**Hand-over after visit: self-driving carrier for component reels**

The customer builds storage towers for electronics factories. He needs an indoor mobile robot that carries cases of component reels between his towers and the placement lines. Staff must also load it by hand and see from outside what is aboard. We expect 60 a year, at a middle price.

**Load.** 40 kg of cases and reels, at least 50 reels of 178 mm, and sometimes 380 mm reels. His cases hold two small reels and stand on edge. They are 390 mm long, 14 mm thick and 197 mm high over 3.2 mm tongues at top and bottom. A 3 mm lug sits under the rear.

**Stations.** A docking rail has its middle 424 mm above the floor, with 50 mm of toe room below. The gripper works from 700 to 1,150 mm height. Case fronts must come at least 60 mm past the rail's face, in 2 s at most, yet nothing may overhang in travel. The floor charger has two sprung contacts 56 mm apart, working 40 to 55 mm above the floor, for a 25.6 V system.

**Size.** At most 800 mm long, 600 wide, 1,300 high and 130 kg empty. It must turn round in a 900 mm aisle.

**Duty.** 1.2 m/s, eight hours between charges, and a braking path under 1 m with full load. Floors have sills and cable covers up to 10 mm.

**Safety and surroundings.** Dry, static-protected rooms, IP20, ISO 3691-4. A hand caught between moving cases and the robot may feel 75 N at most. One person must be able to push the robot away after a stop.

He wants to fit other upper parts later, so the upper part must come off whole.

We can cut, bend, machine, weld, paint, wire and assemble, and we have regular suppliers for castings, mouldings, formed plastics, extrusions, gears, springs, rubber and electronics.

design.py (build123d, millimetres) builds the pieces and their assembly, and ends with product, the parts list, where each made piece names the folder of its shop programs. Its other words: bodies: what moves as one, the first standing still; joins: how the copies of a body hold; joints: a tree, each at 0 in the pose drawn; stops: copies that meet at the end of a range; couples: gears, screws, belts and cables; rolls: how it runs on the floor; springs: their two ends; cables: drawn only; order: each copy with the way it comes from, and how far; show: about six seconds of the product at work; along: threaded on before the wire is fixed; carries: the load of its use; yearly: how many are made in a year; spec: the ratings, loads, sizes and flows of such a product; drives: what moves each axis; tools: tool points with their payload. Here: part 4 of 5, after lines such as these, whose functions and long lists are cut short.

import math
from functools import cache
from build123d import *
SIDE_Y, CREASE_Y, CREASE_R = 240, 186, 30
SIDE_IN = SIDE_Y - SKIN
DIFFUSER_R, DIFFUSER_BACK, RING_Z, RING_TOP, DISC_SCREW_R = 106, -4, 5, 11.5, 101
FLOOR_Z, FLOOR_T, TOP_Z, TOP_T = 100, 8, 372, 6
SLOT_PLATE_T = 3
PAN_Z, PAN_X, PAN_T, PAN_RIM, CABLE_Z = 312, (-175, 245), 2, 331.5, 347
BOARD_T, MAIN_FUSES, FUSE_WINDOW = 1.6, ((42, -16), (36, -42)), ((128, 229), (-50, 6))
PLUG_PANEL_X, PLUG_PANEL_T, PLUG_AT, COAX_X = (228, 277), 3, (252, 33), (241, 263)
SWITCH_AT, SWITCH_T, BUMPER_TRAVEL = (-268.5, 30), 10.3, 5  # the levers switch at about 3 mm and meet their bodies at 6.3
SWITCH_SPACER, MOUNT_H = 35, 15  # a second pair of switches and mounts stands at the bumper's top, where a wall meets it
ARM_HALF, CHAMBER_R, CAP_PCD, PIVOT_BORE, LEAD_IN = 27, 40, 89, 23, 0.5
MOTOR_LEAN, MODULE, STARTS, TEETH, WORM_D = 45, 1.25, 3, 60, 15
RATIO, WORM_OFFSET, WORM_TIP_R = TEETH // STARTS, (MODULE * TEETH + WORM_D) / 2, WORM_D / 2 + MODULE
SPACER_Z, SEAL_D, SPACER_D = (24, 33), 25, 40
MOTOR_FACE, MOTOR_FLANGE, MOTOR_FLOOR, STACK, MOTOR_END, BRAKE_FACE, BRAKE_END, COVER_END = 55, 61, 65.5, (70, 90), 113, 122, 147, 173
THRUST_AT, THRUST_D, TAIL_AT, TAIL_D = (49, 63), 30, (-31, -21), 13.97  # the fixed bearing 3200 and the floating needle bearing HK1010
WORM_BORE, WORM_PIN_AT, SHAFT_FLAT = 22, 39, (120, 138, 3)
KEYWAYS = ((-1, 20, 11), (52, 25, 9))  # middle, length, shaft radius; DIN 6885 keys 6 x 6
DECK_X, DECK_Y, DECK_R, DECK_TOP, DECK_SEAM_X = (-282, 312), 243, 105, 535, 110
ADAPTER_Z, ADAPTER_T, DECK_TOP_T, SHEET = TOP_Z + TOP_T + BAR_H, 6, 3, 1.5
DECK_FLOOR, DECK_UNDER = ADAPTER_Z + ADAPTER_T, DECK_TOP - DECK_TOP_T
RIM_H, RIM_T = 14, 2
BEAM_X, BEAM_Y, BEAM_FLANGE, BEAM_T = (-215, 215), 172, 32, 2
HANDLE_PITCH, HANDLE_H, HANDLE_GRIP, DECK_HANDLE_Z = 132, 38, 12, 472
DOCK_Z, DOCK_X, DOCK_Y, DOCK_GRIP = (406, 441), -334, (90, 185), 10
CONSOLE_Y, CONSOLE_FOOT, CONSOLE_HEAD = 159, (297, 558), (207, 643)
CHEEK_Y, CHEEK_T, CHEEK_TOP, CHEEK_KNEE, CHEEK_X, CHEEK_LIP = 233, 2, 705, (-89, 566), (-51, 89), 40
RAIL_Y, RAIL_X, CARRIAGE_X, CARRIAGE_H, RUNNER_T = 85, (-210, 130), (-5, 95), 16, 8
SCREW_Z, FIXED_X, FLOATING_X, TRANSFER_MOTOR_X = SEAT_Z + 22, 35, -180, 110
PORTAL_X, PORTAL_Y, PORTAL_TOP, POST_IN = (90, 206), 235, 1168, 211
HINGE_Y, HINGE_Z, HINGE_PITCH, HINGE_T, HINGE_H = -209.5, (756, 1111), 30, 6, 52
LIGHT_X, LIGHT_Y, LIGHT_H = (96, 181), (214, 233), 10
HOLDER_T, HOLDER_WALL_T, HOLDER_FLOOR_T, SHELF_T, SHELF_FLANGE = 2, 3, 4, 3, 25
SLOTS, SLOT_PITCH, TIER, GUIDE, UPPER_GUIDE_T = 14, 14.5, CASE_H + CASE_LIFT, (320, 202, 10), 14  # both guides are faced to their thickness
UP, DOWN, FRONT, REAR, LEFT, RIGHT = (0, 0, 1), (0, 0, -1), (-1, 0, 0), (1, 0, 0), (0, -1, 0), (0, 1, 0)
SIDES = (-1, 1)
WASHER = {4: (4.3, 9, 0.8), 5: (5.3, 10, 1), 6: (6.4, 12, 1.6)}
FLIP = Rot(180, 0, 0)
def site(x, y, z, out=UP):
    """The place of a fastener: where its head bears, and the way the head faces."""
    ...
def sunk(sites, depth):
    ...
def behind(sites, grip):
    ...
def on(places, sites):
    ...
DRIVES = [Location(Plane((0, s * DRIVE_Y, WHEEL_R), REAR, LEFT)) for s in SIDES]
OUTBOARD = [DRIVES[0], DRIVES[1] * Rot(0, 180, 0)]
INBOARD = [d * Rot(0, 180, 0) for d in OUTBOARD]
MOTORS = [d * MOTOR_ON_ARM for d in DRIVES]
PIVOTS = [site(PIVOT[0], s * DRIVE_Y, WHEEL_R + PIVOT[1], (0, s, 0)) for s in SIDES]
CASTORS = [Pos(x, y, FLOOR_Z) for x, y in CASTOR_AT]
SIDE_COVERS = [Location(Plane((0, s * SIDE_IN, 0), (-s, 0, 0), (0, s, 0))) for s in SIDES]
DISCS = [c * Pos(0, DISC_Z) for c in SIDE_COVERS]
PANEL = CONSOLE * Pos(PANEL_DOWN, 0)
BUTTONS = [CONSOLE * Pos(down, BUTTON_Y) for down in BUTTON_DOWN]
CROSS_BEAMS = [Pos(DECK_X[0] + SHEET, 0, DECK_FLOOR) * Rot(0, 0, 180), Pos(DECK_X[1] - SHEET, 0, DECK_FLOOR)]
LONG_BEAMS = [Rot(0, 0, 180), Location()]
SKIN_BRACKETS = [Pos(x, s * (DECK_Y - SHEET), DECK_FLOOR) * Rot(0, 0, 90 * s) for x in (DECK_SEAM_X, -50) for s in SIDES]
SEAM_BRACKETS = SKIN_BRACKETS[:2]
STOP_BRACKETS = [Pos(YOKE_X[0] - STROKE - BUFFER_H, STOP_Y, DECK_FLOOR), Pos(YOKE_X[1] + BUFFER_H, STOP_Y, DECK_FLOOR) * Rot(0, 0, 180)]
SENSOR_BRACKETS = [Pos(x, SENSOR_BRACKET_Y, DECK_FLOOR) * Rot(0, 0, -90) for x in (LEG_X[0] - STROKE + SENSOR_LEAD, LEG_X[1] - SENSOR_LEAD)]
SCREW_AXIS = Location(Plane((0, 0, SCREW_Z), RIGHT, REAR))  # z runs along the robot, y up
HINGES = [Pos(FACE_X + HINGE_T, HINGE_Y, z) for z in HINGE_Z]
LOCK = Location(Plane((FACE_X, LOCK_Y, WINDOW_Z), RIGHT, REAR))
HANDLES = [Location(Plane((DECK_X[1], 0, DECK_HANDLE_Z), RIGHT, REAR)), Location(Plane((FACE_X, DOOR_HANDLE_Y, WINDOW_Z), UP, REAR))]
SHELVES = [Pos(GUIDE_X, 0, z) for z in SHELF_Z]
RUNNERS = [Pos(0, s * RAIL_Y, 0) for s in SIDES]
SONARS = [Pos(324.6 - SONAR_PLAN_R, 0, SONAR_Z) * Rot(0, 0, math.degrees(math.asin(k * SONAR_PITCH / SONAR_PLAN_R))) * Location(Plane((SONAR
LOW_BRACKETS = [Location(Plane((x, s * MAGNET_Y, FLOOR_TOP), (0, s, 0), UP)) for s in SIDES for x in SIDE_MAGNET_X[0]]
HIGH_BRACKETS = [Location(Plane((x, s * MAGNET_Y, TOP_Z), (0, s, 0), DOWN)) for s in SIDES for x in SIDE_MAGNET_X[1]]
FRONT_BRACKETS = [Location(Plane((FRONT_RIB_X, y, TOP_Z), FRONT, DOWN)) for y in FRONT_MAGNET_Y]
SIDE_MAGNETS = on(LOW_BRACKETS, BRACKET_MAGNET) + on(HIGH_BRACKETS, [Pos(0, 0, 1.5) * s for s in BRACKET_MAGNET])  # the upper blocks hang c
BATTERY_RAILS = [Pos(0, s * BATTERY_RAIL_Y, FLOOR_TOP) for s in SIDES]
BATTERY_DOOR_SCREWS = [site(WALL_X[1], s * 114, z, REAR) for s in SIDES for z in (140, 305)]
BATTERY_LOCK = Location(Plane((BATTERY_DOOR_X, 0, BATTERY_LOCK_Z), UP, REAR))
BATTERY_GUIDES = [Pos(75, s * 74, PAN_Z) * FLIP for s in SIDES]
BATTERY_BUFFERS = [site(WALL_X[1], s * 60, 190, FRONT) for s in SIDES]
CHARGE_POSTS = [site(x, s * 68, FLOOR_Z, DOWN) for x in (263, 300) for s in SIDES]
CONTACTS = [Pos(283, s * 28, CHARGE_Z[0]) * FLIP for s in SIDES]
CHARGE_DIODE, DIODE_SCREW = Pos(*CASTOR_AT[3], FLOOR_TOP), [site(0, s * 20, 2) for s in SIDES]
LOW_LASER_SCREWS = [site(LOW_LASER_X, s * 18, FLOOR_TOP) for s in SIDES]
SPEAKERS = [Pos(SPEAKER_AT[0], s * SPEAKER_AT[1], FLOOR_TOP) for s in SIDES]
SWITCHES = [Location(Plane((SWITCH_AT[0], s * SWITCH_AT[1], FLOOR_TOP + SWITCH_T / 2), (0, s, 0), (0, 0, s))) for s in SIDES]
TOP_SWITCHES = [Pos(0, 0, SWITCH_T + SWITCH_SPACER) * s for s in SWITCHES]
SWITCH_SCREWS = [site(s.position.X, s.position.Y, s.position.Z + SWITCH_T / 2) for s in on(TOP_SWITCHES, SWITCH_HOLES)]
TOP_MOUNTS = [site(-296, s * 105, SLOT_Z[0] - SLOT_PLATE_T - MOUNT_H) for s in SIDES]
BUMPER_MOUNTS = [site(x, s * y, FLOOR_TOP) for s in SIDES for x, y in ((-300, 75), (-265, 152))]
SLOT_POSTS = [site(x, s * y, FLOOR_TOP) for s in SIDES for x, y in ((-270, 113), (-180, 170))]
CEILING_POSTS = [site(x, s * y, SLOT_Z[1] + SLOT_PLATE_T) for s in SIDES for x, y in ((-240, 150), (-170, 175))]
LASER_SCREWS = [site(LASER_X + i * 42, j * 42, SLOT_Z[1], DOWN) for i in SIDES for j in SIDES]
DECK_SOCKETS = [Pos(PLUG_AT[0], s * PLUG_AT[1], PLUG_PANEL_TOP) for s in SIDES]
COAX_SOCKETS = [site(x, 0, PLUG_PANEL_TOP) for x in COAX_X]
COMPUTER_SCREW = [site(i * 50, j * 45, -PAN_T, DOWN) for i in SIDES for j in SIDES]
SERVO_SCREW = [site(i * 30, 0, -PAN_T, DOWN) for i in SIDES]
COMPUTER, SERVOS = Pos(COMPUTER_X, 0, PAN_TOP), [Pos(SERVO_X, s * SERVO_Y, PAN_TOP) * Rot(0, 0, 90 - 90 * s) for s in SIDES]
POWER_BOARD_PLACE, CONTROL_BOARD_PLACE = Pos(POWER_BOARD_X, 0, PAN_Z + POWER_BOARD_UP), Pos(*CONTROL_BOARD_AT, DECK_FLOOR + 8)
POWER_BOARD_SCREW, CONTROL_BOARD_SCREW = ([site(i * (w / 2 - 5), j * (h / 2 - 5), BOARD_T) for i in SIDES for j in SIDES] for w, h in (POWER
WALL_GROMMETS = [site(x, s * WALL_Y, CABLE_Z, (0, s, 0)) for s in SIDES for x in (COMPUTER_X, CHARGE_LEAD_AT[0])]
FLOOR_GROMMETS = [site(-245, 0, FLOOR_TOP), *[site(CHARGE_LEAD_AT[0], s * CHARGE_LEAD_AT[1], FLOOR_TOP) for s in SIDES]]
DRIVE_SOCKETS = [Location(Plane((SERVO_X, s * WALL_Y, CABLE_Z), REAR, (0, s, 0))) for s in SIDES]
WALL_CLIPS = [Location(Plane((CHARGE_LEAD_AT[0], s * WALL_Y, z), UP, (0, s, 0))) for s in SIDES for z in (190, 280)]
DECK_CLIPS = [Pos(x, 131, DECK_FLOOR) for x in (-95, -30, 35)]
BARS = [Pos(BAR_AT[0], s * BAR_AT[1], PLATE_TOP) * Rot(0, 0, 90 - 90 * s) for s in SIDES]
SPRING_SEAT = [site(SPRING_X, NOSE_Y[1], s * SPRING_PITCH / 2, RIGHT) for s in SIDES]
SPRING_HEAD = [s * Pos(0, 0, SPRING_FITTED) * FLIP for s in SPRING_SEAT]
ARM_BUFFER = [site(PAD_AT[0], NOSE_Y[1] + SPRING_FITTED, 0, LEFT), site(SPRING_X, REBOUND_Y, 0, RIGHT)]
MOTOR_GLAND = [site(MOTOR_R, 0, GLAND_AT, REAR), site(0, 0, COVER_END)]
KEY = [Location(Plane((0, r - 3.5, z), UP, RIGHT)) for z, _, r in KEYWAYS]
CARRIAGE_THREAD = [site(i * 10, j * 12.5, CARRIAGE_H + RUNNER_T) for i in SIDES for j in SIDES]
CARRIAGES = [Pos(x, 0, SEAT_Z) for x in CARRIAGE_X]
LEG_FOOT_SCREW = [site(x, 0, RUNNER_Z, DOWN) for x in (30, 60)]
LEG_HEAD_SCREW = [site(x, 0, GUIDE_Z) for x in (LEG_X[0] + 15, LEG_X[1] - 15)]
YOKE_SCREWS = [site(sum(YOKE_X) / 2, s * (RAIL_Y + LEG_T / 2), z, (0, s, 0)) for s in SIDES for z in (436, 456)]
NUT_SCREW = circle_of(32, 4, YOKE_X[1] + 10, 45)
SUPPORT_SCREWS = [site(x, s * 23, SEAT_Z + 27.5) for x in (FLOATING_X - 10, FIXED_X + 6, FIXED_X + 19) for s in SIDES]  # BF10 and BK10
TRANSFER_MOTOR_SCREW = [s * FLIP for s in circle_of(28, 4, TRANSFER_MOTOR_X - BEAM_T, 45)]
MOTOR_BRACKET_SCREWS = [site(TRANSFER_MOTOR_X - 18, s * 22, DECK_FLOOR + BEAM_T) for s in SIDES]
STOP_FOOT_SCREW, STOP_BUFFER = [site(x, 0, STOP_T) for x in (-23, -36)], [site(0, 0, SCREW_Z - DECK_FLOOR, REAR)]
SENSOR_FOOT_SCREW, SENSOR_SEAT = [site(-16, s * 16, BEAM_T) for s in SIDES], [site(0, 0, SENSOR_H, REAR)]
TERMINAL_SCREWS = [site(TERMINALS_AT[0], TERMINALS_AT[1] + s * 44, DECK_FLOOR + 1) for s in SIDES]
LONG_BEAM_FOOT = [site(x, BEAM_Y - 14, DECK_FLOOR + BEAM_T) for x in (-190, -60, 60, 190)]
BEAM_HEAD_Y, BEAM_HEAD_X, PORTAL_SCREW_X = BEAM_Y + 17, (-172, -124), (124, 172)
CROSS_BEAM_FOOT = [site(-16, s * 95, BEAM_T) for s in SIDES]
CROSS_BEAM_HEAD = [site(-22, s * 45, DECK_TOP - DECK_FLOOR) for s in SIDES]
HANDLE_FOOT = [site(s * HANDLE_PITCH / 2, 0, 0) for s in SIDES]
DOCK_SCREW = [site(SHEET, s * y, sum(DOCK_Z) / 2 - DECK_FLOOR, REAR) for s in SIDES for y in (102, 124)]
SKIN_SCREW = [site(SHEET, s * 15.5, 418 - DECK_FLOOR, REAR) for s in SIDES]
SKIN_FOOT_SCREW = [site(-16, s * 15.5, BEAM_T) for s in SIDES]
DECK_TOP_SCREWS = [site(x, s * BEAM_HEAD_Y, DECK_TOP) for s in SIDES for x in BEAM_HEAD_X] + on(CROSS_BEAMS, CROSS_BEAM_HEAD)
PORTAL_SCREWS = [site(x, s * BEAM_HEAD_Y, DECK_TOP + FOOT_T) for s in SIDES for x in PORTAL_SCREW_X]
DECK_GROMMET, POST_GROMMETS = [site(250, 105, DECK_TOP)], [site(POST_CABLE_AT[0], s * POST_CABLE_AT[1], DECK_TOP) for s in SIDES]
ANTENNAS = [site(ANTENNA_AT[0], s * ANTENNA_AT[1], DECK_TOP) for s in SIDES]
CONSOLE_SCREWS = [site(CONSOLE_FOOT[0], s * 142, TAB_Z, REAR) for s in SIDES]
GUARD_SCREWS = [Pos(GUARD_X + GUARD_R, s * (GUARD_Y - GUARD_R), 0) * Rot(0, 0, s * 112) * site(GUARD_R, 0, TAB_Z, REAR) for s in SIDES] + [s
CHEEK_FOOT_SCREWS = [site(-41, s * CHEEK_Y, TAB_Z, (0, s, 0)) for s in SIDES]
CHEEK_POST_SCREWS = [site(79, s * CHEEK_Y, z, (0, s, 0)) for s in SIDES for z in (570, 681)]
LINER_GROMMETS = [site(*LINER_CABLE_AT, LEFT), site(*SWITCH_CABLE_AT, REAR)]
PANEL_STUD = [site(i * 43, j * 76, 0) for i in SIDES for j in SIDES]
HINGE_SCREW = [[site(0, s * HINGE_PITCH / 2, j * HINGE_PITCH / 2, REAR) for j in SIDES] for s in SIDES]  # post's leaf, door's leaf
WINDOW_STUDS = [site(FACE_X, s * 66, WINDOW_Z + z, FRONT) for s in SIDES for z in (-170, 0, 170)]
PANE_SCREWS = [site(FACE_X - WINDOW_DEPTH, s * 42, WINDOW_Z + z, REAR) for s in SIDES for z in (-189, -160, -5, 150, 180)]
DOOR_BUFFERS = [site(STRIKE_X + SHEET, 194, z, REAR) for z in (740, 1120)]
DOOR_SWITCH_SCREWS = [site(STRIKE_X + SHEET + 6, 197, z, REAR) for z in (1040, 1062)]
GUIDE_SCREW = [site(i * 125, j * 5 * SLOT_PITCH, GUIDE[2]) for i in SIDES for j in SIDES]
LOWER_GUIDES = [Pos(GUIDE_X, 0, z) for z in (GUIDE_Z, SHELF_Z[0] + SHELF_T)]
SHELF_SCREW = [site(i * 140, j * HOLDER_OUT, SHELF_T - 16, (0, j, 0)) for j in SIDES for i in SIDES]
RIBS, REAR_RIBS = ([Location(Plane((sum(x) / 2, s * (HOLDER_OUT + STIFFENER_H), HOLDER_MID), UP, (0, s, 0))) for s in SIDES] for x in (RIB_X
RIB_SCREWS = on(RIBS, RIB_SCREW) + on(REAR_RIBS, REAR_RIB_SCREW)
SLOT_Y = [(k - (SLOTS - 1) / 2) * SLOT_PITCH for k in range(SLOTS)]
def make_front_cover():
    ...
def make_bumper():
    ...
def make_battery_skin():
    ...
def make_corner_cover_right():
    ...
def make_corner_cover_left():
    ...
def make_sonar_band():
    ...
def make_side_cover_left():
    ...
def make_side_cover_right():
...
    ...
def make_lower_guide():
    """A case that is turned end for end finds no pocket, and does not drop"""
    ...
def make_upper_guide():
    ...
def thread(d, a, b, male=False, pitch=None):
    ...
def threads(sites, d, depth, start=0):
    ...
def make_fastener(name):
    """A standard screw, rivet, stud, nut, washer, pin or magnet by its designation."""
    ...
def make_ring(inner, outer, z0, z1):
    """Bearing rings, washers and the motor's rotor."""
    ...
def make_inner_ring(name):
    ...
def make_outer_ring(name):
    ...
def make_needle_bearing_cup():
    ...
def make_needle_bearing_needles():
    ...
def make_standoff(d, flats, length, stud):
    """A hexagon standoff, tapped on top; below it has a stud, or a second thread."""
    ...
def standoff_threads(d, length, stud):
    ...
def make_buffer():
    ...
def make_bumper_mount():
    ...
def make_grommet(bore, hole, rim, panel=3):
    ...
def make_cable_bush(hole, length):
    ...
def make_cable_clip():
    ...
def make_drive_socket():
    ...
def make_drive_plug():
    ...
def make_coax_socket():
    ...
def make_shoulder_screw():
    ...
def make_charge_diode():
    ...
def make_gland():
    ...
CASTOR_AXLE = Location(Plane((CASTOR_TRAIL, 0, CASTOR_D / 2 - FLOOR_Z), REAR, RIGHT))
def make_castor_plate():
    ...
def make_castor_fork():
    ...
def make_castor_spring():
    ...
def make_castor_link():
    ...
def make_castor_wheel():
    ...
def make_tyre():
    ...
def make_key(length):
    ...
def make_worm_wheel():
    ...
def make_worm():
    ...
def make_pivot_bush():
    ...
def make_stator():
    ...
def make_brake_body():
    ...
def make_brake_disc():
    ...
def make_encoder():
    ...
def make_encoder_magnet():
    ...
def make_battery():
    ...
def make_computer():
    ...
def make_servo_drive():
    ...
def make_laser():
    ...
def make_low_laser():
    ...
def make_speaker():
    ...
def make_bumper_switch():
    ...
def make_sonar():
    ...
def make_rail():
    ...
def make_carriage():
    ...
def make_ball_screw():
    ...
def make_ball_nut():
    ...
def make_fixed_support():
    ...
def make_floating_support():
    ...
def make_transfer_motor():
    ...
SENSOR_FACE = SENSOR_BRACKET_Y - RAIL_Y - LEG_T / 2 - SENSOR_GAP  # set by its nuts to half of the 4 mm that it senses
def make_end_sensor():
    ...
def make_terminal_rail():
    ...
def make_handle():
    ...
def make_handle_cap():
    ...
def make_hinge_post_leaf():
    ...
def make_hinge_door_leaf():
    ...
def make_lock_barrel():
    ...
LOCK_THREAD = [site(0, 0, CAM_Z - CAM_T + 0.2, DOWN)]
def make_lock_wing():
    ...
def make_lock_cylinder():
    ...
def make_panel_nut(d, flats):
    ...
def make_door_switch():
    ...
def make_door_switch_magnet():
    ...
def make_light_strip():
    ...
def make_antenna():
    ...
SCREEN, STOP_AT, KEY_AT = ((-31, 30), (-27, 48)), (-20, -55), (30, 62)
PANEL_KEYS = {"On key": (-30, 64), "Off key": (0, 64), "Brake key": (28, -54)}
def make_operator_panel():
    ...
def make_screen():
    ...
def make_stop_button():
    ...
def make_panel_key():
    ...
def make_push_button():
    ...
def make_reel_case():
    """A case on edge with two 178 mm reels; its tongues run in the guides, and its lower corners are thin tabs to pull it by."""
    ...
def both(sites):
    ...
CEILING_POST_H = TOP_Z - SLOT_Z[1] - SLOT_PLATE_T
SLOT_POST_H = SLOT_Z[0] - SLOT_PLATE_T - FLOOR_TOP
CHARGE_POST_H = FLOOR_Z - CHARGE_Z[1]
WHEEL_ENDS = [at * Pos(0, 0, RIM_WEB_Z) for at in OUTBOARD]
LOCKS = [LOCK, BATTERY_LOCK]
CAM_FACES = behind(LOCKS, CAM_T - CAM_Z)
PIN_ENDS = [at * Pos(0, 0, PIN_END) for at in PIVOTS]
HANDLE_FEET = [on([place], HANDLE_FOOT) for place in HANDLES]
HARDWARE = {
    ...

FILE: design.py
    "Runner screw": ("ISO4762 M3x12", on(RUNNERS, on(CARRIAGES, CARRIAGE_THREAD))),
    "Leg foot screw": ("ISO10642 M5x20", on(RUNNERS, LEG_FOOT_SCREW)),
    "Leg head screw": ("ISO10642 M5x16", on(RUNNERS, LEG_HEAD_SCREW)),
    "Yoke screw": ("ISO4762 M5x20", YOKE_SCREWS),
    "Ball nut screw": ("ISO4762 M4x20", on([SCREW_AXIS], NUT_SCREW)),
    "Support washer": ("ISO7089 M5", SUPPORT_SCREWS),
    "Support screw": ("ISO4762 M5x35", sunk(SUPPORT_SCREWS, -WASHER[5][2])),
    "Transfer motor screw": ("ISO7380 M3x8", on([SCREW_AXIS], TRANSFER_MOTOR_SCREW)),
    "Motor bracket screw": ("ISO7380 M4x8", MOTOR_BRACKET_SCREWS),
    "Deck fitting screw": ("ISO7380 M4x8", on(SKIN_BRACKETS, SKIN_FOOT_SCREW) + TERMINAL_SCREWS),
    "Stop screw": ("ISO4762 M5x12", on(STOP_BRACKETS, STOP_FOOT_SCREW)),
    "Sensor bracket screw": ("ISO7380 M4x8", on(SENSOR_BRACKETS, SENSOR_FOOT_SCREW)),
    "Sensor nut": ("ISO4035 M12x1", on(SENSOR_BRACKETS, SENSOR_SEAT)),
    "Control board screw": ("ISO7380 M3x6", on([CONTROL_BOARD_PLACE], CONTROL_BOARD_SCREW)),
    "Beam screw": ("ISO7380 M5x8", on(LONG_BEAMS, LONG_BEAM_FOOT) + on(CROSS_BEAMS, CROSS_BEAM_FOOT)),
    "Long beam nut": ("CLINCH M6", on(LONG_BEAMS, [site(x, BEAM_HEAD_Y, DECK_UNDER - BEAM_T, DOWN) for x in BEAM_HEAD_X + PORTAL_SCREW_X])),
    "Cross beam nut": ("CLINCH M6", behind(on(CROSS_BEAMS, CROSS_BEAM_HEAD), DECK_TOP_T + BEAM_T)),
    "Skin screw": ("ISO7380 M4x6", on(SEAM_BRACKETS, SKIN_SCREW)),
    "Skin nut": ("CLINCH M4", behind(on(SEAM_BRACKETS, SKIN_SCREW), SHEET + BEAM_T)),
    "Dock washer": ("ISO7089 M6", sunk(on(CROSS_BEAMS[:1], DOCK_SCREW), -DOCK_GRIP)),
    "Dock screw": ("ISO4762 M6x20", sunk(on(CROSS_BEAMS[:1], DOCK_SCREW), -DOCK_GRIP - WASHER[6][2])),
    "Dock nut": ("CLINCH M6", behind(on(CROSS_BEAMS[:1], DOCK_SCREW), SHEET + BEAM_T)),
    "Deck handle screw": ("ISO4762 M6x20", sunk(HANDLE_FEET[0], -HANDLE_GRIP)),
    "Deck handle nut": ("CLINCH M6", behind(HANDLE_FEET[0], SHEET + BEAM_T)),
    "Deck top screw": ("ISO7380 M6x10", DECK_TOP_SCREWS),
    "Portal screw": ("ISO4762 M6x16", PORTAL_SCREWS),
    "Antenna nut": ("ISO4035 M6", behind(ANTENNAS, DECK_TOP_T)),
    "Console screw": ("ISO7380 M4x6", CONSOLE_SCREWS),
    "Guard screw": ("ISO7380 M4x6", GUARD_SCREWS),
    "Cheek screw": ("ISO7380 M4x6", CHEEK_FOOT_SCREWS + CHEEK_POST_SCREWS),
    "Panel stud nut": ("ISO10511 M3", behind(on([PANEL], PANEL_STUD), SHEET)),
    "Post hinge screw": ("ISO10642 M5x10", on(HINGES, HINGE_SCREW[0])),
    "Post hinge nut": ("CLINCH M5", behind(on(HINGES + [Pos(0, HINGE_PITCH - 2 * HINGE_Y, 0) * h for h in HINGES], HINGE_SCREW[0]), HINGE_T + SHEET)),
    "Door hinge screw": ("ISO10642 M5x10", on(HINGES, HINGE_SCREW[1])),
    "Door hinge nut": ("CLINCH M5", behind(on(HINGES, HINGE_SCREW[1]), HINGE_T + SHEET)),
    "Door handle screw": ("ISO4762 M6x18", sunk(HANDLE_FEET[1], -HANDLE_GRIP)),
    "Door handle nut": ("CLINCH M6", behind(HANDLE_FEET[1], SHEET)),
    "Window stud": ("STUD M4x10", WINDOW_STUDS),
    "Window nut": ("ISO10511 M4", sunk(WINDOW_STUDS, -2 * SHEET)),
    "Pane screw": ("ISO4762 M4x16", PANE_SCREWS),
    "Cam screw": ("ISO7380 M4x8", sunk(CAM_FACES, -1)),
    "Door buffer nut": ("CLINCH M6", behind(DOOR_BUFFERS, SHEET)),
    "Door switch screw": ("ISO7380 M3x10", DOOR_SWITCH_SCREWS),
    "Door switch nut": ("CLINCH M3", behind(DOOR_SWITCH_SCREWS, 6 + SHEET)),
    "Floor guide screw": ("ISO10642 M4x14", on(LOWER_GUIDES[:1], GUIDE_SCREW)),
    "Shelf guide screw": ("ISO10642 M4x25", on(LOWER_GUIDES[1:], GUIDE_SCREW)),
    "Roof guide screw": ("ISO7380 M4x16", sunk(on(SHELVES[1:], GUIDE_SCREW), GUIDE[2] - SHELF_T)),
    "Shelf screw": ("ISO10642 M4x8", on(SHELVES, SHELF_SCREW)),
    "Shelf nut": ("CLINCH M4", behind(on(SHELVES, SHELF_SCREW), HOLDER_WALL_T + SHELF_T)),
    "Rib screw": ("ISO7380 M4x10", RIB_SCREWS),
}


def fitted(name):
    return copies(make_fastener(HARDWARE[name][0]), HARDWARE[name][1])


def copies(piece, places):
    return [place * piece for place in places]


DECK_TABS = [tab_place(s, SHEET + (0.37 if s in GUARD_SCREWS[:2] else 0), UP) for s in CONSOLE_SCREWS + GUARD_SCREWS] + [tab_place(s, CHEEK_T, UP) for s in CHEEK_FOOT_SCREWS]
LIGHTS = [Pos(sum(LIGHT_X) / 2, s * sum(LIGHT_Y) / 2, PORTAL_TOP) for s in SIDES]
BUFFERS = on(DRIVES, ARM_BUFFER) + BATTERY_BUFFERS + on(STOP_BRACKETS, STOP_BUFFER) + DOOR_BUFFERS
BEARING_AT = {"6004": [at * Pos(0, 0, 12) for at in OUTBOARD + INBOARD], "3200": both([Pos(0, 0, THRUST_AT[0])]), "698": both([Pos(0, 0, 106)])}

if __name__ == "__main__":
    assembly = Compound(children=[
        Location() * make_floor_plate(),  # Floor plate-1
        Location() * make_tunnel_wall_left(),  # Tunnel wall left-1
        Location() * make_tunnel_wall_right(),  # Tunnel wall right-1
        Location() * make_top_plate(),  # Top plate-1
        *copies(make_payload_bar(), BARS),  # Payload bar
        Location() * make_slot_floor(),  # Slot floor-1
        Location() * make_slot_ceiling(),  # Slot ceiling-1
        Location() * make_baffle(),  # Baffle-1
        *copies(make_standoff(5, 8, SLOT_POST_H, 7), SLOT_POSTS),  # Slot post
        *copies(make_standoff(5, 8, CEILING_POST_H, 0), CEILING_POSTS),  # Ceiling post
        *copies(make_standoff(5, 8, CHARGE_POST_H, 7), CHARGE_POSTS),  # Charge post
        Location() * make_charge_block(),  # Charge block-1
        *copies(make_charge_contact(), CONTACTS),  # Charge contact
        *copies(make_battery_rail(), BATTERY_RAILS),  # Battery rail
        Location() * make_battery(),  # Battery-1
        Location() * make_battery_stop(),  # Battery stop-1
        *copies(make_battery_guide(), BATTERY_GUIDES),  # Battery guide
        Location() * make_battery_door(),  # Battery door-1
        *copies(make_shoulder_screw(), BATTERY_DOOR_SCREWS),  # Battery door screw
        BATTERY_LOCK * make_lock_barrel(),  # Battery lock barrel-1
        BATTERY_LOCK * make_lock_cylinder(),  # Battery lock cylinder-1
        Location() * make_core_pan(),  # Core pan-1
        Location() * make_core_cover(),  # Core cover-1
        Location() * make_plug_panel(),  # Plug panel-1
        *copies(make_drive_socket(), DECK_SOCKETS),  # Deck socket
        *copies(make_drive_plug(), DECK_SOCKETS),  # Deck plug
        *copies(make_coax_socket(), COAX_SOCKETS),  # Coax socket
        COMPUTER * make_computer(),  # Computer-1
        *copies(make_servo_drive(), SERVOS),  # Servo drive
        POWER_BOARD_PLACE * make_power_board(),  # Power board-1
        *copies(make_grommet(19, 25, 30), WALL_GROMMETS),  # Grommet
        *copies(make_grommet(32, 40, 46), DECK_GROMMET),  # Console grommet
        *copies(make_grommet(11, 16, 19), POST_GROMMETS),  # Post grommet
        *copies(make_cable_bush(12, FLOOR_T), FLOOR_GROMMETS),  # Floor grommet
        *copies(make_grommet(10, 14, 17, SHEET), LINER_GROMMETS),  # Liner grommet
        *copies(make_cable_clip(), WALL_CLIPS + DECK_CLIPS),  # Cable clip
        *copies(make_drive_socket(), DRIVE_SOCKETS),  # Drive socket
        *copies(make_drive_plug(), DRIVE_SOCKETS),  # Drive plug
        CHARGE_DIODE * make_charge_diode(),  # Charge diode-1
        Location() * make_laser(),  # Laser-1
        Location() * make_low_laser(),  # Low laser-1
        Location() * make_low_laser_guard(),  # Low laser guard-1
        *copies(make_speaker(), SPEAKERS),  # Speaker
        *copies(make_bumper_switch(), SWITCHES + TOP_SWITCHES),  # Bumper switch
        *copies(make_ring(3.2, 5.5, 0, SWITCH_SPACER), sunk(SWITCH_SCREWS, SWITCH_T + SWITCH_SPACER)),  # Switch spacer
        *copies(make_bumper_mount(), BUMPER_MOUNTS + TOP_MOUNTS),  # Bumper mount
        Location() * make_bumper(),  # Bumper-1
        Location() * make_bumper_rib(),  # Bumper rib-1
        Location() * make_bumper_top_rib(),  # Bumper top rib-1
        Location() * make_front_cover(),  # Front cover-1
        Location() * make_front_rib(),  # Front rib-1
        Location() * make_front_ledge(),  # Front ledge-1
        DISCS[0] * make_side_cover_left(),  # Side cover left-1
        DISCS[1] * make_side_cover_right(),  # Side cover right-1
        *copies(make_hatch(), [SIDE_COVERS[0], Pos(0, SIDE_Y + SIDE_IN, 0) * SIDE_COVERS[0]]),  # Hatch
        *copies(make_magnet_block(), SIDE_MAGNETS),  # Magnet block
        *copies(make_cover_bracket(), LOW_BRACKETS + HIGH_BRACKETS + FRONT_BRACKETS),  # Cover bracket
        *copies(make_slot_end(), [DISCS[0], DISCS[1] * Rot(0, 0, 180)]),  # Slot end
        *copies(make_diffuser(), DISCS),  # Diffuser
        *copies(make_disc_cap(), DISCS),  # Disc cap
        *copies(make_light_board(), sunk(DISCS, BOARD_T - DIFFUSER_BACK)),  # Light board
        Location() * make_corner_cover_left(),  # Corner cover left-1
        Location() * make_corner_cover_right(),  # Corner cover right-1
        Location() * make_low_lug_left(),  # Low lug left-1
        Location() * make_low_lug_right(),  # Low lug right-1
        Location() * make_high_lug_left(),  # High lug left-1
        Location() * make_high_lug_right(),  # High lug right-1
        Location() * make_battery_skin(),  # Battery skin-1
        Location() * make_skin_rib_low(),  # Skin rib low-1
        Location() * make_skin_rib_high(),  # Skin rib high-1
        Location() * make_sonar_band(),  # Sonar band-1
        Location() * make_sonar_holder(),  # Sonar holder-1
        *copies(make_sonar(), SONARS),  # Sonar
        *copies(make_castor_plate(), CASTORS),  # Castor plate
        *copies(make_castor_fork(), CASTORS),  # Castor fork
        *copies(make_castor_spring(), CASTORS),  # Castor spring
        *copies(make_castor_link(), CASTORS),  # Castor link
        *copies(make_castor_wheel(), on(CASTORS, [CASTOR_AXLE])),  # Castor wheel
        Location() * make_drive_bracket_left(),  # Drive bracket left-1
        Location() * make_drive_bracket_right(),  # Drive bracket right-1
        Location() * make_pivot_beam(),  # Pivot beam-1
        *copies(make_pivot_pin(), PIVOTS),  # Pivot pin
        *copies(make_pivot_bush(), on(PIVOTS, [Pos(0, 0, ARM_HALF), FLIP * Pos(0, 0, ARM_HALF)])),  # Pivot bush
        *copies(make_ring(8.4, 24, 0, 2), PIN_ENDS + WHEEL_ENDS),  # End washer
        *copies(make_swing_arm(), DRIVES),  # Swing arm
        *copies(make_spring(), on(DRIVES, SPRING_SEAT)),  # Spring
        *copies(make_spring_pilot(), on(DRIVES, SPRING_SEAT + SPRING_HEAD)),  # Spring pilot
        *copies(make_buffer(), BUFFERS),  # Buffer
        *copies(make_seal_cap(), OUTBOARD),  # Seal cap
        *copies(make_blind_cap(), INBOARD),  # Blind cap
        *copies(make_ring(SEAL_D, 35, 24, 31), OUTBOARD),  # Shaft seal
        *copies(make_wheel_spacer(), OUTBOARD),  # Wheel spacer
        *copies(make_inner_ring("6004"), BEARING_AT["6004"]),  # Output bearing inner
        *copies(make_outer_ring("6004"), BEARING_AT["6004"]),  # Output bearing outer
        *copies(make_output_shaft(), OUTBOARD),  # Output shaft
        *copies(make_key(KEYWAYS[0][1]), on(OUTBOARD, KEY[:1])),  # Gear key
        *copies(make_key(KEYWAYS[1][1]), on(OUTBOARD, KEY[1:])),  # Wheel key
        *copies(make_worm_wheel(), OUTBOARD),  # Worm wheel
        *copies(make_wheel_rim(), on(OUTBOARD, [Rot(0, 0, 90)])),  # Wheel rim
        *copies(make_tyre(), OUTBOARD),  # Tyre
        *copies(make_worm(), MOTORS),  # Worm
        *copies(make_ring(1.8, 3, -7, 7), both([site(0, 0, WORM_PIN_AT, RIGHT)])),  # Worm pin
        *copies(make_needle_bearing_cup(), both([Pos(0, 0, TAIL_AT[0])])),  # Tail bearing outer
        *copies(make_needle_bearing_needles(), both([Pos(0, 0, TAIL_AT[0])])),  # Tail bearing inner
        *copies(make_motor_housing(), MOTORS),  # Motor housing
        *copies(make_stator(), MOTORS),  # Stator
        *copies(make_ring(26, 33.8, *STACK), MOTORS),  # Rotor
        *copies(make_rotor_shaft(), MOTORS),  # Rotor shaft
        *copies(make_inner_ring("3200"), BEARING_AT["3200"]),  # Motor bearing inner
        *copies(make_outer_ring("3200"), BEARING_AT["3200"]),  # Motor bearing outer
        *copies(make_inner_ring("698"), BEARING_AT["698"]),  # Shield bearing inner
        *copies(make_outer_ring("698"), BEARING_AT["698"]),  # Shield bearing outer
        *copies(make_end_shield(), MOTORS),  # End shield
        *copies(make_brake_body(), MOTORS),  # Brake body
        *copies(make_brake_disc(), MOTORS),  # Brake disc
        *copies(make_encoder(), MOTORS),  # Encoder
        *copies(make_encoder_magnet(), MOTORS),  # Encoder magnet
        *copies(make_motor_cover(), MOTORS),  # Motor cover
        *copies(make_gland(), both(MOTOR_GLAND)),  # Gland
        Location() * make_adapter_plate(),  # Adapter plate-1
        *copies(make_long_beam(), LONG_BEAMS),  # Long beam
        *copies(make_cross_beam(), CROSS_BEAMS),  # Cross beam
        *copies(make_skin_bracket(), SKIN_BRACKETS),  # Skin bracket
        Location() * make_front_skin(),  # Front skin-1
        Location() * make_rear_skin(),  # Rear skin-1

        *copies(make_dock_buffer(), [Pos(0, 0, sum(DOCK_Z) / 2) * turn for turn in (FLIP, Location())]),  # Dock buffer
        *copies(make_ring(6.2, 8, 0, DOCK_GRIP), on(CROSS_BEAMS[:1], DOCK_SCREW)),  # Dock sleeve
        *copies(make_handle(), HANDLES),  # Handle
        *copies(make_handle_cap(), sunk(on(HANDLES, HANDLE_FOOT), -HANDLE_H)),  # Handle cap
        Location() * make_deck_top(),  # Deck top-1
        *copies(make_deck_rim(), [Pos(0, 0, DECK_TOP - RIM_H / 2) * turn for turn in (FLIP, Location())]),  # Deck rim
        *copies(make_deck_tab(), DECK_TABS),  # Deck tab
        *copies(make_antenna(), ANTENNAS),  # Antenna
        *copies(make_rail(), RUNNERS),  # Rail
        *copies(make_carriage(), on(RUNNERS, CARRIAGES)),  # Carriage
        *copies(make_runner(), RUNNERS),  # Runner
        *copies(make_leg(), RUNNERS),  # Leg
        *copies(make_leg_edge(), RUNNERS),  # Leg edge
        Location() * make_yoke(),  # Yoke-1
        SCREW_AXIS * make_ball_screw(),  # Ball screw-1
        SCREW_AXIS * make_ball_nut(),  # Ball nut-1
        Location() * make_fixed_support(),  # Fixed support-1
        Location() * make_floating_support(),  # Floating support-1
        SCREW_AXIS * make_ring(10, 16, FIXED_X + 25, FIXED_X + 33),  # Screw lock nut-1
        SCREW_AXIS * make_ring(8, 20, FIXED_X + 39, TRANSFER_MOTOR_X - 8),  # Coupling-1
        SCREW_AXIS * make_transfer_motor(),  # Transfer motor-1
        SCREW_AXIS * make_ring(0, 8, TRANSFER_MOTOR_X - 20, TRANSFER_MOTOR_X + 9.9),  # Transfer motor shaft-1
        Location() * make_motor_bracket(),  # Motor bracket-1
        *copies(make_stop_bracket(), STOP_BRACKETS),  # Stop bracket
        *copies(make_sensor_bracket(), SENSOR_BRACKETS),  # Sensor bracket
        *copies(make_end_sensor(), on(SENSOR_BRACKETS, SENSOR_SEAT)),  # End sensor
        CONTROL_BOARD_PLACE * make_control_board(),  # Control board-1
        *copies(make_standoff(3, 5.5, 8, 6), sunk(on([CONTROL_BOARD_PLACE], CONTROL_BOARD_SCREW), BOARD_T + 8)),  # Board post
        Location() * make_terminal_rail(),  # Terminal rail-1
        Location() * make_console(),  # Console-1
        *copies(make_console_side(), [Pos(0, y, 0) for y in (-CONSOLE_Y, CONSOLE_Y - SHEET)]),  # Console side
        PANEL * make_operator_panel(),  # Operator panel-1
        PANEL * make_screen(),  # Screen-1
        PANEL * Pos(*STOP_AT) * make_stop_button(),  # Stop button-1
        PANEL * Pos(*PANEL_KEYS["On key"]) * make_panel_key(),  # On key-1
        PANEL * Pos(*PANEL_KEYS["Off key"]) * make_panel_key(),  # Off key-1
        PANEL * Pos(*PANEL_KEYS["Brake key"]) * make_panel_key(),  # Brake key-1
        *copies(make_push_button(), BUTTONS),  # Push button
        *copies(make_panel_nut(22, 25), behind(BUTTONS, SHEET)),  # Button nut
        Location() * make_guard_wall(),  # Guard wall-1
        Location() * make_guard_face(),  # Guard face-1
        Location() * make_cheek_left(),  # Cheek left-1
        Location() * make_cheek_right(),  # Cheek right-1
        Location() * make_portal(),  # Portal-1
        Location() * make_hinge_liner(),  # Hinge liner-1
        Location() * make_lock_liner(),  # Lock liner-1
        *copies(make_post_foot(), POSTS),  # Post foot
        *copies(make_post_cap(), POSTS),  # Post cap
        *copies(make_post_tab(), [tab_place(s, CHEEK_T, FRONT) for s in CHEEK_POST_SCREWS]),  # Post tab
        Location() * make_header(),  # Header-1
        *copies(make_light_lens(), LIGHTS),  # Light lens
        *copies(make_light_strip(), LIGHTS),  # Light strip
        Location() * make_door(),  # Door-1
        Location() * make_window_frame(),  # Window frame-1
        Location() * make_window_pane(),  # Window pane-1
        Location() * make_window_retainer(),  # Window retainer-1
        *copies(make_hinge_post_leaf(), HINGES),  # Hinge post leaf
        *copies(make_hinge_door_leaf(), HINGES),  # Hinge door leaf
        LOCK * make_lock_barrel(),  # Lock barrel-1
        *copies(make_panel_nut(19, 22), behind([LOCK], SHEET) + behind([BATTERY_LOCK], 2)),  # Lock nut
        LOCK * make_lock_wing(),  # Lock wing-1
        *copies(make_lock_cam(), LOCKS),  # Lock cam
        *copies(make_ring(4.3, 12, 0, 1), CAM_FACES),  # Cam washer
        Location() * make_door_switch(),  # Door switch-1
        Location() * make_door_switch_magnet(),  # Door switch magnet-1
        Location() * make_holder_floor(),  # Holder floor-1
        Location() * make_holder_wall_left(),  # Holder wall left-1
        Location() * make_holder_wall_right(),  # Holder wall right-1
        *copies(make_stiffener(), [RIBS[0], RIBS[1] * Rot(0, 0, 180)]),  # Stiffener
        *copies(make_holder_rib(), RIBS),  # Holder rib
        *copies(make_holder_rear_rib(), REAR_RIBS),  # Holder rear rib
        *copies(make_shelf(), SHELVES),  # Shelf
        *copies(make_lower_guide(), LOWER_GUIDES),  # Lower guide
        *copies(make_upper_guide(), SHELVES),  # Upper guide
        *copies(make_reel_case(), [Pos(0, y, 0) for y in SLOT_Y]),  # Reel case
        *fitted("Wall rivet"),  # Wall rivet
        *fitted("Castor screw"),  # Castor screw
        *fitted("Battery rail screw"),  # Battery rail screw
        *fitted("Battery stop screw"),  # Battery stop screw
        *fitted("Battery stop nut"),  # Battery stop nut
        *fitted("Battery guide screw"),  # Battery guide screw
        *fitted("Battery guide nut"),  # Battery guide nut
        *fitted("Pivot beam screw"),  # Pivot beam screw
        *fitted("Battery door nut"),  # Battery door nut
        *fitted("Battery buffer nut"),  # Battery buffer nut
        *fitted("Charge block screw"),  # Charge block screw
        *fitted("Contact screw"),  # Contact screw
        *fitted("Block face screw"),  # Block face screw
        *fitted("Diode screw"),  # Diode screw
        *fitted("Socket screw"),  # Socket screw
        *fitted("Plug panel screw"),  # Plug panel screw
        *fitted("Coax nut"),  # Coax nut
        *fitted("Low laser screw"),  # Low laser screw
        *fitted("Laser guard screw"),  # Laser guard screw
        *fitted("Speaker screw"),  # Speaker screw
        *fitted("Switch screw"),  # Switch screw
        *fitted("Top mount nut"),  # Top mount nut
        *fitted("Top mount washer"),  # Top mount washer
        *fitted("Top mount screw"),  # Top mount screw
        *fitted("Bumper screw"),  # Bumper screw
        *fitted("Slot floor screw"),  # Slot floor screw
        *fitted("Ceiling screw"),  # Ceiling screw
        *fitted("Ceiling post screw"),  # Ceiling post screw
        *fitted("Laser screw"),  # Laser screw
        *fitted("Pan screw"),  # Pan screw
        *fitted("Pan nut"),  # Pan nut
        *fitted("Core cover screw"),  # Core cover screw
        *fitted("Core screw"),  # Core screw
        *fitted("Power board standoff"),  # Power board standoff
        *fitted("Power board screw"),  # Power board screw
        *fitted("Bar screw"),  # Bar screw
        *fitted("Bar nut"),  # Bar nut
        *fitted("Bar dowel"),  # Bar dowel
        *fitted("Low bracket screw"),  # Low bracket screw
        *fitted("High bracket screw"),  # High bracket screw
        *fitted("Side magnet"),  # Side magnet
        *fitted("Front magnet"),  # Front magnet
        *fitted("Skin magnet"),  # Skin magnet
        *fitted("Low lug screw"),  # Low lug screw
        *fitted("High lug screw"),  # High lug screw
        *fitted("Sonar screw"),  # Sonar screw
        *fitted("Light board screw"),  # Light board screw
        *fitted("Drive stud"),  # Drive stud
        *fitted("Drive nut washer"),  # Drive nut washer
        *fitted("Drive nut"),  # Drive nut
        *fitted("Drive screw washer"),  # Drive screw washer
        *fitted("Drive screw"),  # Drive screw
        *fitted("Drive screw nut"),  # Drive screw nut
        *fitted("Pivot screw"),  # Pivot screw
        *fitted("Wheel screw"),  # Wheel screw
        *fitted("Seal cap screw"),  # Seal cap screw
        *fitted("Blind cap screw"),  # Blind cap screw
        *fitted("Motor screw"),  # Motor screw
        *fitted("Shield screw"),  # Shield screw
        *fitted("Brake screw"),  # Brake screw
        *fitted("Motor cover screw"),  # Motor cover screw
        *fitted("Adapter washer"),  # Adapter washer
        *fitted("Adapter screw"),  # Adapter screw
        *fitted("Rail screw"),  # Rail screw
        *fitted("Runner screw"),  # Runner screw
        *fitted("Leg foot screw"),  # Leg foot screw
        *fitted("Leg head screw"),  # Leg head screw
        *fitted("Yoke screw"),  # Yoke screw
        *fitted("Ball nut screw"),  # Ball nut screw
        *fitted("Support washer"),  # Support washer
        *fitted("Support screw"),  # Support screw
        *fitted("Transfer motor screw"),  # Transfer motor screw
        *fitted("Motor bracket screw"),  # Motor bracket screw
        *fitted("Deck fitting screw"),  # Deck fitting screw
        *fitted("Stop screw"),  # Stop screw
        *fitted("Sensor bracket screw"),  # Sensor bracket screw
        *fitted("Sensor nut"),  # Sensor nut
        *fitted("Control board screw"),  # Control board screw
        *fitted("Beam screw"),  # Beam screw
        *fitted("Long beam nut"),  # Long beam nut
        *fitted("Cross beam nut"),  # Cross beam nut
        *fitted("Skin screw"),  # Skin screw
        *fitted("Skin nut"),  # Skin nut
        *fitted("Dock washer"),  # Dock washer
        *fitted("Dock screw"),  # Dock screw
        *fitted("Dock nut"),  # Dock nut
        *fitted("Deck handle screw"),  # Deck handle screw
        *fitted("Deck handle nut"),  # Deck handle nut
        *fitted("Deck top screw"),  # Deck top screw
        *fitted("Portal screw"),  # Portal screw
        *fitted("Antenna nut"),  # Antenna nut
        *fitted("Console screw"),  # Console screw
        *fitted("Guard screw"),  # Guard screw
        *fitted("Cheek screw"),  # Cheek screw
        *fitted("Panel stud nut"),  # Panel stud nut
        *fitted("Post hinge screw"),  # Post hinge screw
        *fitted("Post hinge nut"),  # Post hinge nut
        *fitted("Door hinge screw"),  # Door hinge screw
        *fitted("Door hinge nut"),  # Door hinge nut
        *fitted("Door handle screw"),  # Door handle screw
        *fitted("Door handle nut"),  # Door handle nut
        *fitted("Window stud"),  # Window stud
        *fitted("Window nut"),  # Window nut
        *fitted("Pane screw"),  # Pane screw
        *fitted("Cam screw"),  # Cam screw
        *fitted("Door buffer nut"),  # Door buffer nut
        *fitted("Door switch screw"),  # Door switch screw
        *fitted("Door switch nut"),  # Door switch nut
        *fitted("Floor guide screw"),  # Floor guide screw
        *fitted("Shelf guide screw"),  # Shelf guide screw
        *fitted("Roof guide screw"),  # Roof guide screw
        *fitted("Shelf screw"),  # Shelf screw
        *fitted("Shelf nut"),  # Shelf nut
        *fitted("Rib screw"),  # Rib screw
    ])


# ---------------------------------------------------------------- the product
COVER, WHITE, GREY, SLATE, BLACK, ALU = "#dbdbe2 plastic", "#dfdfe4 paint", "#8b8c93 paint", "#7b7c8e paint", "#202022 plastic", "aluminium"
MADE = [
    ("ABS", COVER, "Front cover, Bumper, Battery skin, Corner cover left, Corner cover right, Sonar band, Side cover left, Side cover right, Hatch, Disc cap, Magnet block"),
    ("PA12", COVER, "Front rib, Front ledge, Bumper rib, Bumper top rib, Skin rib low, Skin rib high, Low lug left, Low lug right, High lug left, High lug right, Sonar holder, Slot end"),
    ("acrylic", "#12c4ff plastic", "Light lens"),
    ("PC", "#12c4ff plastic", "Diffuser"),
    ("PC", "clear", "Window pane"),
    ("FR4", "green", "Light board, Power board, Control board"),
    ("acetal (POM)", "#3c3c40 plastic", "Battery rail, Battery guide, Charge block, Spring pilot, Window retainer"),
    ("acetal (POM), dissipative", "#3c3c40 plastic", "Lower guide, Upper guide"),
    ("acetal (POM)", "#8b8c93 plastic", "Holder rib, Holder rear rib"),
    ("acetal (POM)", "#dcdcdc plastic", "Dock buffer"),
    ("copper", "nickel", "Charge contact"),
    ("aluminium 6061-T6", ALU, "Floor plate, Payload bar, Pivot beam, Swing arm, Seal cap, Blind cap, Adapter plate, Runner, Leg, Yoke"),
    ("aluminium 6061-T6", "#505055 paint", "Wheel rim"),
    ("aluminium 6061-T6", "black anodised aluminium", "Motor housing, Motor cover"),
    ("aluminium 6061-T6", WHITE, "Top plate"),
    ("aluminium 5052-H32", ALU, "Tunnel wall left, Tunnel wall right, Core pan, Core cover, Plug panel, Battery stop"),
    ("aluminium 5052-H32", "#2a2a2c paint", "Slot floor, Baffle"),
    ("aluminium 5052-H32", "#b4b4b8 paint", "Slot ceiling"),
    ("aluminium 5052-H32", WHITE, "Deck top, Deck rim, Deck tab"),
    ("aluminium 5052-H32", GREY, "Holder floor, Holder wall left, Holder wall right, Stiffener, Shelf"),
    ("steel C45", "steel", "Output shaft, Wheel spacer, Rotor shaft, End shield"),
    ("mild steel S235", "zinc steel", "Drive bracket left, Drive bracket right, Stop bracket, Lock cam"),
    ("structural steel S355", "zinc steel", "Pivot pin"),
    ("mild steel S235", WHITE, "Post foot, Post cap, Post tab"),
    ("steel DC01", "zinc steel", "Cover bracket, Low laser guard, Battery door, Long beam, Cross beam, Skin bracket, Motor bracket, Sensor bracket"),
    ("steel DC01", WHITE, "Front skin, Rear skin, Console, Console side, Portal, Hinge liner, Lock liner, Header, Door"),
    ("steel DC01", SLATE, "Cheek left, Cheek right"),
    ("steel DC01", "#58585e paint", "Guard wall, Guard face, Window frame"),
    ("spring steel", "zinc steel", "Spring"),
]


def bought(name, material, finish, grams, threads=None, **more):
    return {"bought": name, "material": material, "finish": finish, "grams": grams, **({"threads": threads} if threads else {}), **more}


CASTOR = "sprung swivel castor, top plate 62 x 82, 75 x 32 conductive rubber, 6 mm of travel, 75 kg"
MOTOR = "frameless torque motor 50 x 20, bore 26, 24 V 170 W, 0.6 N m, 1.7 N m peak, Hall sensors"
REDUCER = f"worm reducer set {RATIO}:1, module {MODULE}, {STARTS} starts, centre distance {WORM_OFFSET:g}"
THRUST_BEARING = "double-row angular contact ball bearing 3200 2RS, 10 x 30 x 14, 4.3 kN static"
NEEDLE_BEARING = "drawn cup needle bearing HK1010, 10 x 14 x 10"
BRAKE = "spring-applied brake 0.35 N m, 24 V 6 W, bore 8 with flat, 46 x 25"
ENCODER = "magnetic encoder kit 28 mm, 4096 steps, adhesive base"
RAIL = "profile rail and carriage miniature 15, standard, 340 long, 4.61 kN"
BALL_SCREW = "ball screw and nut 12 x 10, thread 215 long, 4 kN"
GEAR_MOTOR = "planetary gear motor 36 mm, 24 V 1 A, 1100 rpm, 0.16 N m, encoder, holding brake 0.6 N m"
OPERATOR = "operator panel 24 V with 3.5 inch screen, keys, key switch and emergency stop 2 NC"
HINGE = "surface hinge 52 x 49, polyamide, 180 degrees"
HANDLE = "bow handle 132 mm, polyamide, screwed from the front, with caps"
CAM_LOCK = "quarter-turn wing lock 19 x 17.5 with detent"
KEY_LOCK = "quarter-turn cylinder lock 19 x 17.5 with detent"
PIECES = {name: {"folder": name.lower().replace(" ", "_"), "material": material, "finish": finish} for material, finish, names in MADE for name in names.split(", ")}
PIECES |= {name: {"bought": size} for name, (size, _) in HARDWARE.items()}
for name, finish in (("Window stud", WHITE), ("Skin screw", WHITE), ("Shelf screw", GREY)):  # with painted heads
    PIECES[name]["finish"] = finish
PIECES["Block face screw"]["finish"] = "zinc steel"
PIECES |= {f"{name} bearing {ring}": {"bought": f"BEARING {size}"} for name, size in (("Output", "6004"), ("Shield", "698")) for ring in ("inner", "outer")}
PIECES |= {
    "Slot post": bought("hexagon standoff M5 x 70, male and female", "steel", "zinc steel", 28, standoff_threads(5, SLOT_POST_H, 7)),
    "Ceiling post": bought("hexagon standoff M5 x 140", "steel", "zinc steel", 56, standoff_threads(5, CEILING_POST_H, 0)),
    "Charge post": bought("hexagon standoff M5 x 30, male and female", "steel", "zinc steel", 12, standoff_threads(5, CHARGE_POST_H, 7)),
    "Board post": bought("hexagon standoff M3 x 8, male and female", "brass", "brass", 2, standoff_threads(3, 8, 6)),
    "Battery": bought("LiFePO4 battery pack 25.6 V 72 Ah 60 A with protection, thermistors and fuse", "aluminium case", "#303238 paint", 19000),
    "Computer": bought("navigation computer 24 V 20 W with gyro, radio, sonar inputs, 5 V outputs and two-channel safety logic", "aluminium case", "black anodised aluminium", 900, threads(COMPUTER_SCREW, 4, 8, PAN_T)),
    "Servo drive": bought("brushless servo drive 24 V 15 A, 30 A peak, safe torque off, brake switch with a supply terminal of its own", "aluminium case", "#2d5fa8 paint", 220, threads(SERVO_SCREW, 4, 8, PAN_T)),
    "Grommet": bought("rubber grommet 25 x 19 x 3", "rubber", "black rubber", 3),
    "Console grommet": bought("rubber grommet 40 x 32 x 3", "rubber", "black rubber", 6),
    "Post grommet": bought("rubber grommet 16 x 11 x 3", "rubber", "black rubber", 1),
    "Floor grommet": bought("flanged cable grommet for a 12 mm hole, bore 8, 9 long", "PA6", BLACK, 1),
    "Liner grommet": bought("rubber grommet 14 x 10 x 1.5", "rubber", "black rubber", 1),
    "Cable clip": bought("self-adhesive cable clip 19 x 19, for 3 to 4 mm", "PA6", BLACK, 1),
    "Drive socket": bought("hybrid flange socket M23, 4 pins 30 A and 12 signal pins, keyed", "zinc", "nickel", 45, [thread(23, (0, 0, 8), (0, 0, 22), True, 1)]),
    "Drive plug": bought("hybrid plug M23, 4 pins 30 A and 12 signal pins, keyed, with cable clamp", "zinc", "nickel", 95, [thread(23, (0, 0, 10), (0, 0, 22), pitch=1)]),
    "Deck socket": bought("flange socket M23, 19 pins 8 A, keyed, each of the two with its own coding", "zinc", "nickel", 45, [thread(23, (0, 0, 8), (0, 0, 22), True, 1)]),
    "Deck plug": bought("plug M23, 19 pins 8 A, keyed, with cable clamp", "zinc", "nickel", 95, [thread(23, (0, 0, 10), (0, 0, 22), pitch=1)]),
    "Coax socket": bought("coaxial bulkhead socket SMA", "brass", "brass", 5, [thread(6, (0, 0, -PLUG_PANEL_T), (0, 0, 9), True)]),
    "Battery door screw": bought("shoulder screw M5 x 6, shoulder 7 x 2.3, flat head 11", "steel", "zinc steel", 3, [thread(5, (0, 0, 0), (0, 0, -6), True)]),
    "Battery lock barrel": bought(KEY_LOCK, "zinc", "chrome", 32, [thread(19, (0, 0, -1), (0, 0, CAM_Z + 0.2), True, 1)]),
    "Battery lock cylinder": bought(KEY_LOCK, "zinc", "chrome", 20, threads(LOCK_THREAD, 4, 9)),
    "Switch spacer": bought("spacer sleeve 5.5 x 3.2 x 35", "aluminium", ALU, 1.5),
    "Charge diode": bought("ideal diode module 60 V 50 A", "aluminium case", "black anodised aluminium", 45),
    "Laser": bought("safety laser scanner 24 V 8 W, 240 degrees, 15 m", "aluminium case", BLACK, 1200, threads(LASER_SCREWS, 5, 9, SLOT_PLATE_T)),
    "Low laser": bought("laser scanner 24 V 3 W, 50 x 50, 4 m", "plastic case", BLACK, 150, threads(LOW_LASER_SCREWS, 3, 6, FLOOR_T)),
    "Speaker": bought("speaker 58 mm, 8 ohm 5 W", "steel frame", BLACK, 90),
    "Bumper switch": bought("microswitch, V3 size, with a 50 mm lever, 5 A, wired normally closed", "plastic case", BLACK, 7),
    "Bumper mount": bought("rubber buffer mount 15 x 15 M4, 40 Shore, stud and tapped hole", "rubber", "black rubber", 8, [thread(4, (0, 0, 0), (0, 0, -8), True), thread(4, (0, 0, MOUNT_H), (0, 0, 10))]),
    "Buffer": bought("rubber buffer 20 x 15, stud M6 x 6", "rubber", "black rubber", 11, [thread(6, (0, 0, 0), (0, 0, -6), True)]),
    "Sonar": bought("ultrasonic sensor 40 kHz, 22 x 20, 2 m", "plastic case", "#3a3a3c plastic", 10),
    "Castor plate": bought(CASTOR, "zinc steel", "zinc steel", 150),
    "Castor fork": bought(CASTOR, "zinc steel", "#6a6a70 paint", 130),
    "Castor spring": bought(CASTOR, "rubber", "black rubber", 6),
    "Castor link": bought(CASTOR, "zinc steel", "#6a6a70 paint", 110),
    "Castor wheel": bought(CASTOR, "rubber", "#6c6c72 rubber", 160),
    "Pivot bush": bought("flanged plain bush 20 x 23 x 16.5, flange 30, plastic", "filled pa6 with solid lubricant", "dark grey plastic", 3),
    "End washer": bought("large washer ISO7093 M8", "steel", "zinc steel", 6),
    "Shaft seal": bought("shaft seal 25 x 35 x 7 A, NBR", "rubber NBR", "black rubber", 7),
    "Motor bearing inner": bought(THRUST_BEARING, "bearing steel", "ground steel", 18),
    "Motor bearing outer": bought(THRUST_BEARING, "bearing steel", "ground steel", 33),
    "Tail bearing outer": bought(NEEDLE_BEARING, "case-hardened sheet steel", "bright steel", 2.25),
    "Tail bearing inner": bought(NEEDLE_BEARING, "bearing steel 100Cr6 needles in a steel cage", "bright steel", 1.84),
    "Gear key": bought("parallel key DIN6885 A 6 x 6 x 20, steel C45", "steel C45", "steel", 5),
    "Wheel key": bought("parallel key DIN6885 A 6 x 6 x 25, steel C45", "steel C45", "steel", 7),
    "Worm wheel": bought(REDUCER, "phosphor bronze", "bronze", 580),
    "Worm": bought(REDUCER, "case-hardening steel 16MnCr5", "steel", 90),
    "Worm pin": bought("spring pin ISO8752 3 x 14", "spring steel", "blackened steel", 0.5),
    "Tyre": bought("tyre 200 x 50, foam-filled, non-marking, seat 120", "rubber", "#6c6c74 rubber", 850),
    "Stator": bought(MOTOR, "laminated steel and copper", "copper", 170),
    "Rotor": bought(MOTOR, "steel ring with neodymium magnets", "nickel", 55),
    "Brake body": bought(BRAKE, "mild steel S235", "zinc steel", 200),
    "Brake disc": bought(BRAKE, "steel hub with linings", BLACK, 16),
    "Encoder": bought(ENCODER, "plastic case", BLACK, 9),
    "Encoder magnet": bought(ENCODER, "aluminium with magnet", ALU, 5),
    "Gland": bought("cable gland M12 x 1.5, short thread, for 4 to 7 mm", "brass", "nickel", 14, [thread(12, (0, 0, 0), (0, 0, -5), True, 1.5)]),
    "Dock sleeve": bought("steel sleeve 8 x 6.2 x 10", "steel", "zinc steel", 1.6),
    "Handle": bought(HANDLE, "PA6-GF30", "#38383a plastic", 75),
    "Handle cap": bought(HANDLE, "PA6", "#35504a plastic", 0.5),
    "Antenna": bought("rod antenna 2.4 and 5 GHz, 107 mm, bulkhead", "plastic", "#141414 plastic", 14, [thread(6, (0, 0, -1), (0, 0, -12), True)]),
    "Rail": bought(RAIL, "bearing steel", "ground steel", 360),
    "Carriage": bought(RAIL, "bearing steel", "ground steel", 59, threads(CARRIAGE_THREAD, 3, 4.6, RUNNER_T)),
    "Leg edge": bought("foam rubber strip 12 x 10, 199 long, soft, dissipative, self-adhesive", "foam rubber", "black rubber", 4),
    "Ball screw": bought(BALL_SCREW, "bearing steel", "bright steel", 215, [thread(10, (0, 0, FIXED_X + 36), (0, 0, FIXED_X + 22), True, 1)]),
    "Ball nut": bought(BALL_SCREW, "bearing steel", "grey steel", 137),
    "Fixed support": bought("ball screw support BK10 with angular contact bearings", "steel", "blackened steel", 380),
    "Floating support": bought("ball screw support BF10 with ball bearing", "steel", "blackened steel", 290),
    "Screw lock nut": bought("bearing lock nut M10 x 1 with set screw", "steel", "blackened steel", 8, [thread(10, (0, 0, FIXED_X + 25), (0, 0, FIXED_X + 33), pitch=1)]),
    "Coupling": bought("Oldham coupling 20 x 28 with clamp hubs, bores 8 and 8, 1 mm of offset", "aluminium", ALU, 20),
    "Transfer motor": bought(GEAR_MOTOR, "steel and zinc", "steel", 430, threads(TRANSFER_MOTOR_SCREW, 3, 7, BEAM_T)),
    "Transfer motor shaft": bought(GEAR_MOTOR, "steel C45", "steel", 11),
    "End sensor": bought("inductive sensor M12, 24 V PNP, 4 mm on all metals", "brass", "nickel", 25, [thread(12, (0, 0, -BEAM_T), (0, 0, SENSOR_FACE), True, 1)]),
    "Terminal rail": bought("terminal blocks 24 V 20 A with fuses 2.5 A for the transfer and 1 A for the logic and a spare fused way, on 35 mm rail", "plastic and steel", "grey plastic", 220),
    "Operator panel": bought(OPERATOR, "aluminium", "#8e8e92 paint", 420, [thread(3, s.position, (s * Pos(0, 0, -8)).position, True) for s in PANEL_STUD]),
    "Screen": bought(OPERATOR, "glass", "#20d8ff plastic", 20),
    "Stop button": bought(OPERATOR, "plastic", "#d02828 plastic", 18),
    "On key": bought(OPERATOR, "plastic", "#e8e040 plastic", 1),
    "Off key": bought(OPERATOR, "plastic", "#d83030 plastic", 1),
    "Brake key": bought(OPERATOR, "plastic", "#e8c040 plastic", 1),
    "Push button": bought("panel push button 22 mm, momentary, flush, short body, 24 V", "stainless steel", "stainless steel", 18, [thread(22, (0, 0, -1), (0, 0, -15), True, 1)]),
    "Button nut": bought("panel nut M22 x 1", "brass", "nickel", 4, [thread(22, (0, 0, 0), (0, 0, 3), pitch=1)]),
    "Light strip": bought("LED strip 24 V 1 W, cyan, 66 x 8, self-adhesive", "FR4", "#12c4ff plastic", 2),
    "Hinge post leaf": bought(HINGE, "PA6-GF30", "#2e2e30 plastic", 18),
    "Hinge door leaf": bought(HINGE, "PA6-GF30", "#2e2e30 plastic", 11),
    "Lock barrel": bought(CAM_LOCK, "zinc", "chrome", 32, [thread(19, (0, 0, -1), (0, 0, CAM_Z + 0.2), True, 1)]),
    "Lock wing": bought(CAM_LOCK, "zinc", BLACK, 28, threads(LOCK_THREAD, 4, 9)),
    "Lock nut": bought("panel nut M19 x 1", "steel", "zinc steel", 4, [thread(19, (0, 0, 0), (0, 0, 3), pitch=1)]),
    "Cam washer": bought("large washer ISO7093 M4", "steel", "zinc steel", 0.8),
    "Door switch": bought("coded reed door switch, 5 to 24 V, 10 mm, closed while the door is shut", "plastic case", "#c02020 plastic", 12),
    "Door switch magnet": bought("coded actuator for a door switch, self-adhesive", "plastic case", "#c02020 plastic", 8),
    "Reel case": bought("case for two 178 mm SMD reels, loaded", "dissipative PS", "#e07a28 plastic", 500, prop=True),
}


def lot(names, k=0):
    """Copies by name: "Spring*2" is two of them, and k counts on to the next lot (the right side, the next castor)."""
    found = []
    for entry in names.split(", "):
        name, _, count = entry.partition("*")
        count = int(count or 1)
        found += [f"{name}-{k * count + n + 1}" for n in range(count)]
    return found


def some(name, *numbers):
    return [f"{name}-{n}" for n in numbers]


def every(name):
    return lot(f"{name}*{len(HARDWARE[name][1])}")


def xyz(v):
    return [round(c, 3) + 0 for c in (v.position if isinstance(v, Location) else v)]


def facing(place, way=UP):
    return xyz((place * Pos(*way)).position - place.position)


SIDE_NAMES = list(enumerate(("left", "right")))
OUTWARD = (LEFT, RIGHT)

# ---------------------------------------------------------------- bodies and joints
BODIES, JOINTS, STOPS, COUPLES, SPRINGS, MOTOR_DRIVES = {"frame": ["Floor plate-1"]}, [], [], [], [], []


def joint(name, parent, members, at, axis, kind="hinge", **more):
    BODIES[name] = members
    JOINTS.append({"name": name, "type": kind, "on": parent, "moves": name, "at": xyz(at), "axis": list(axis), **more})
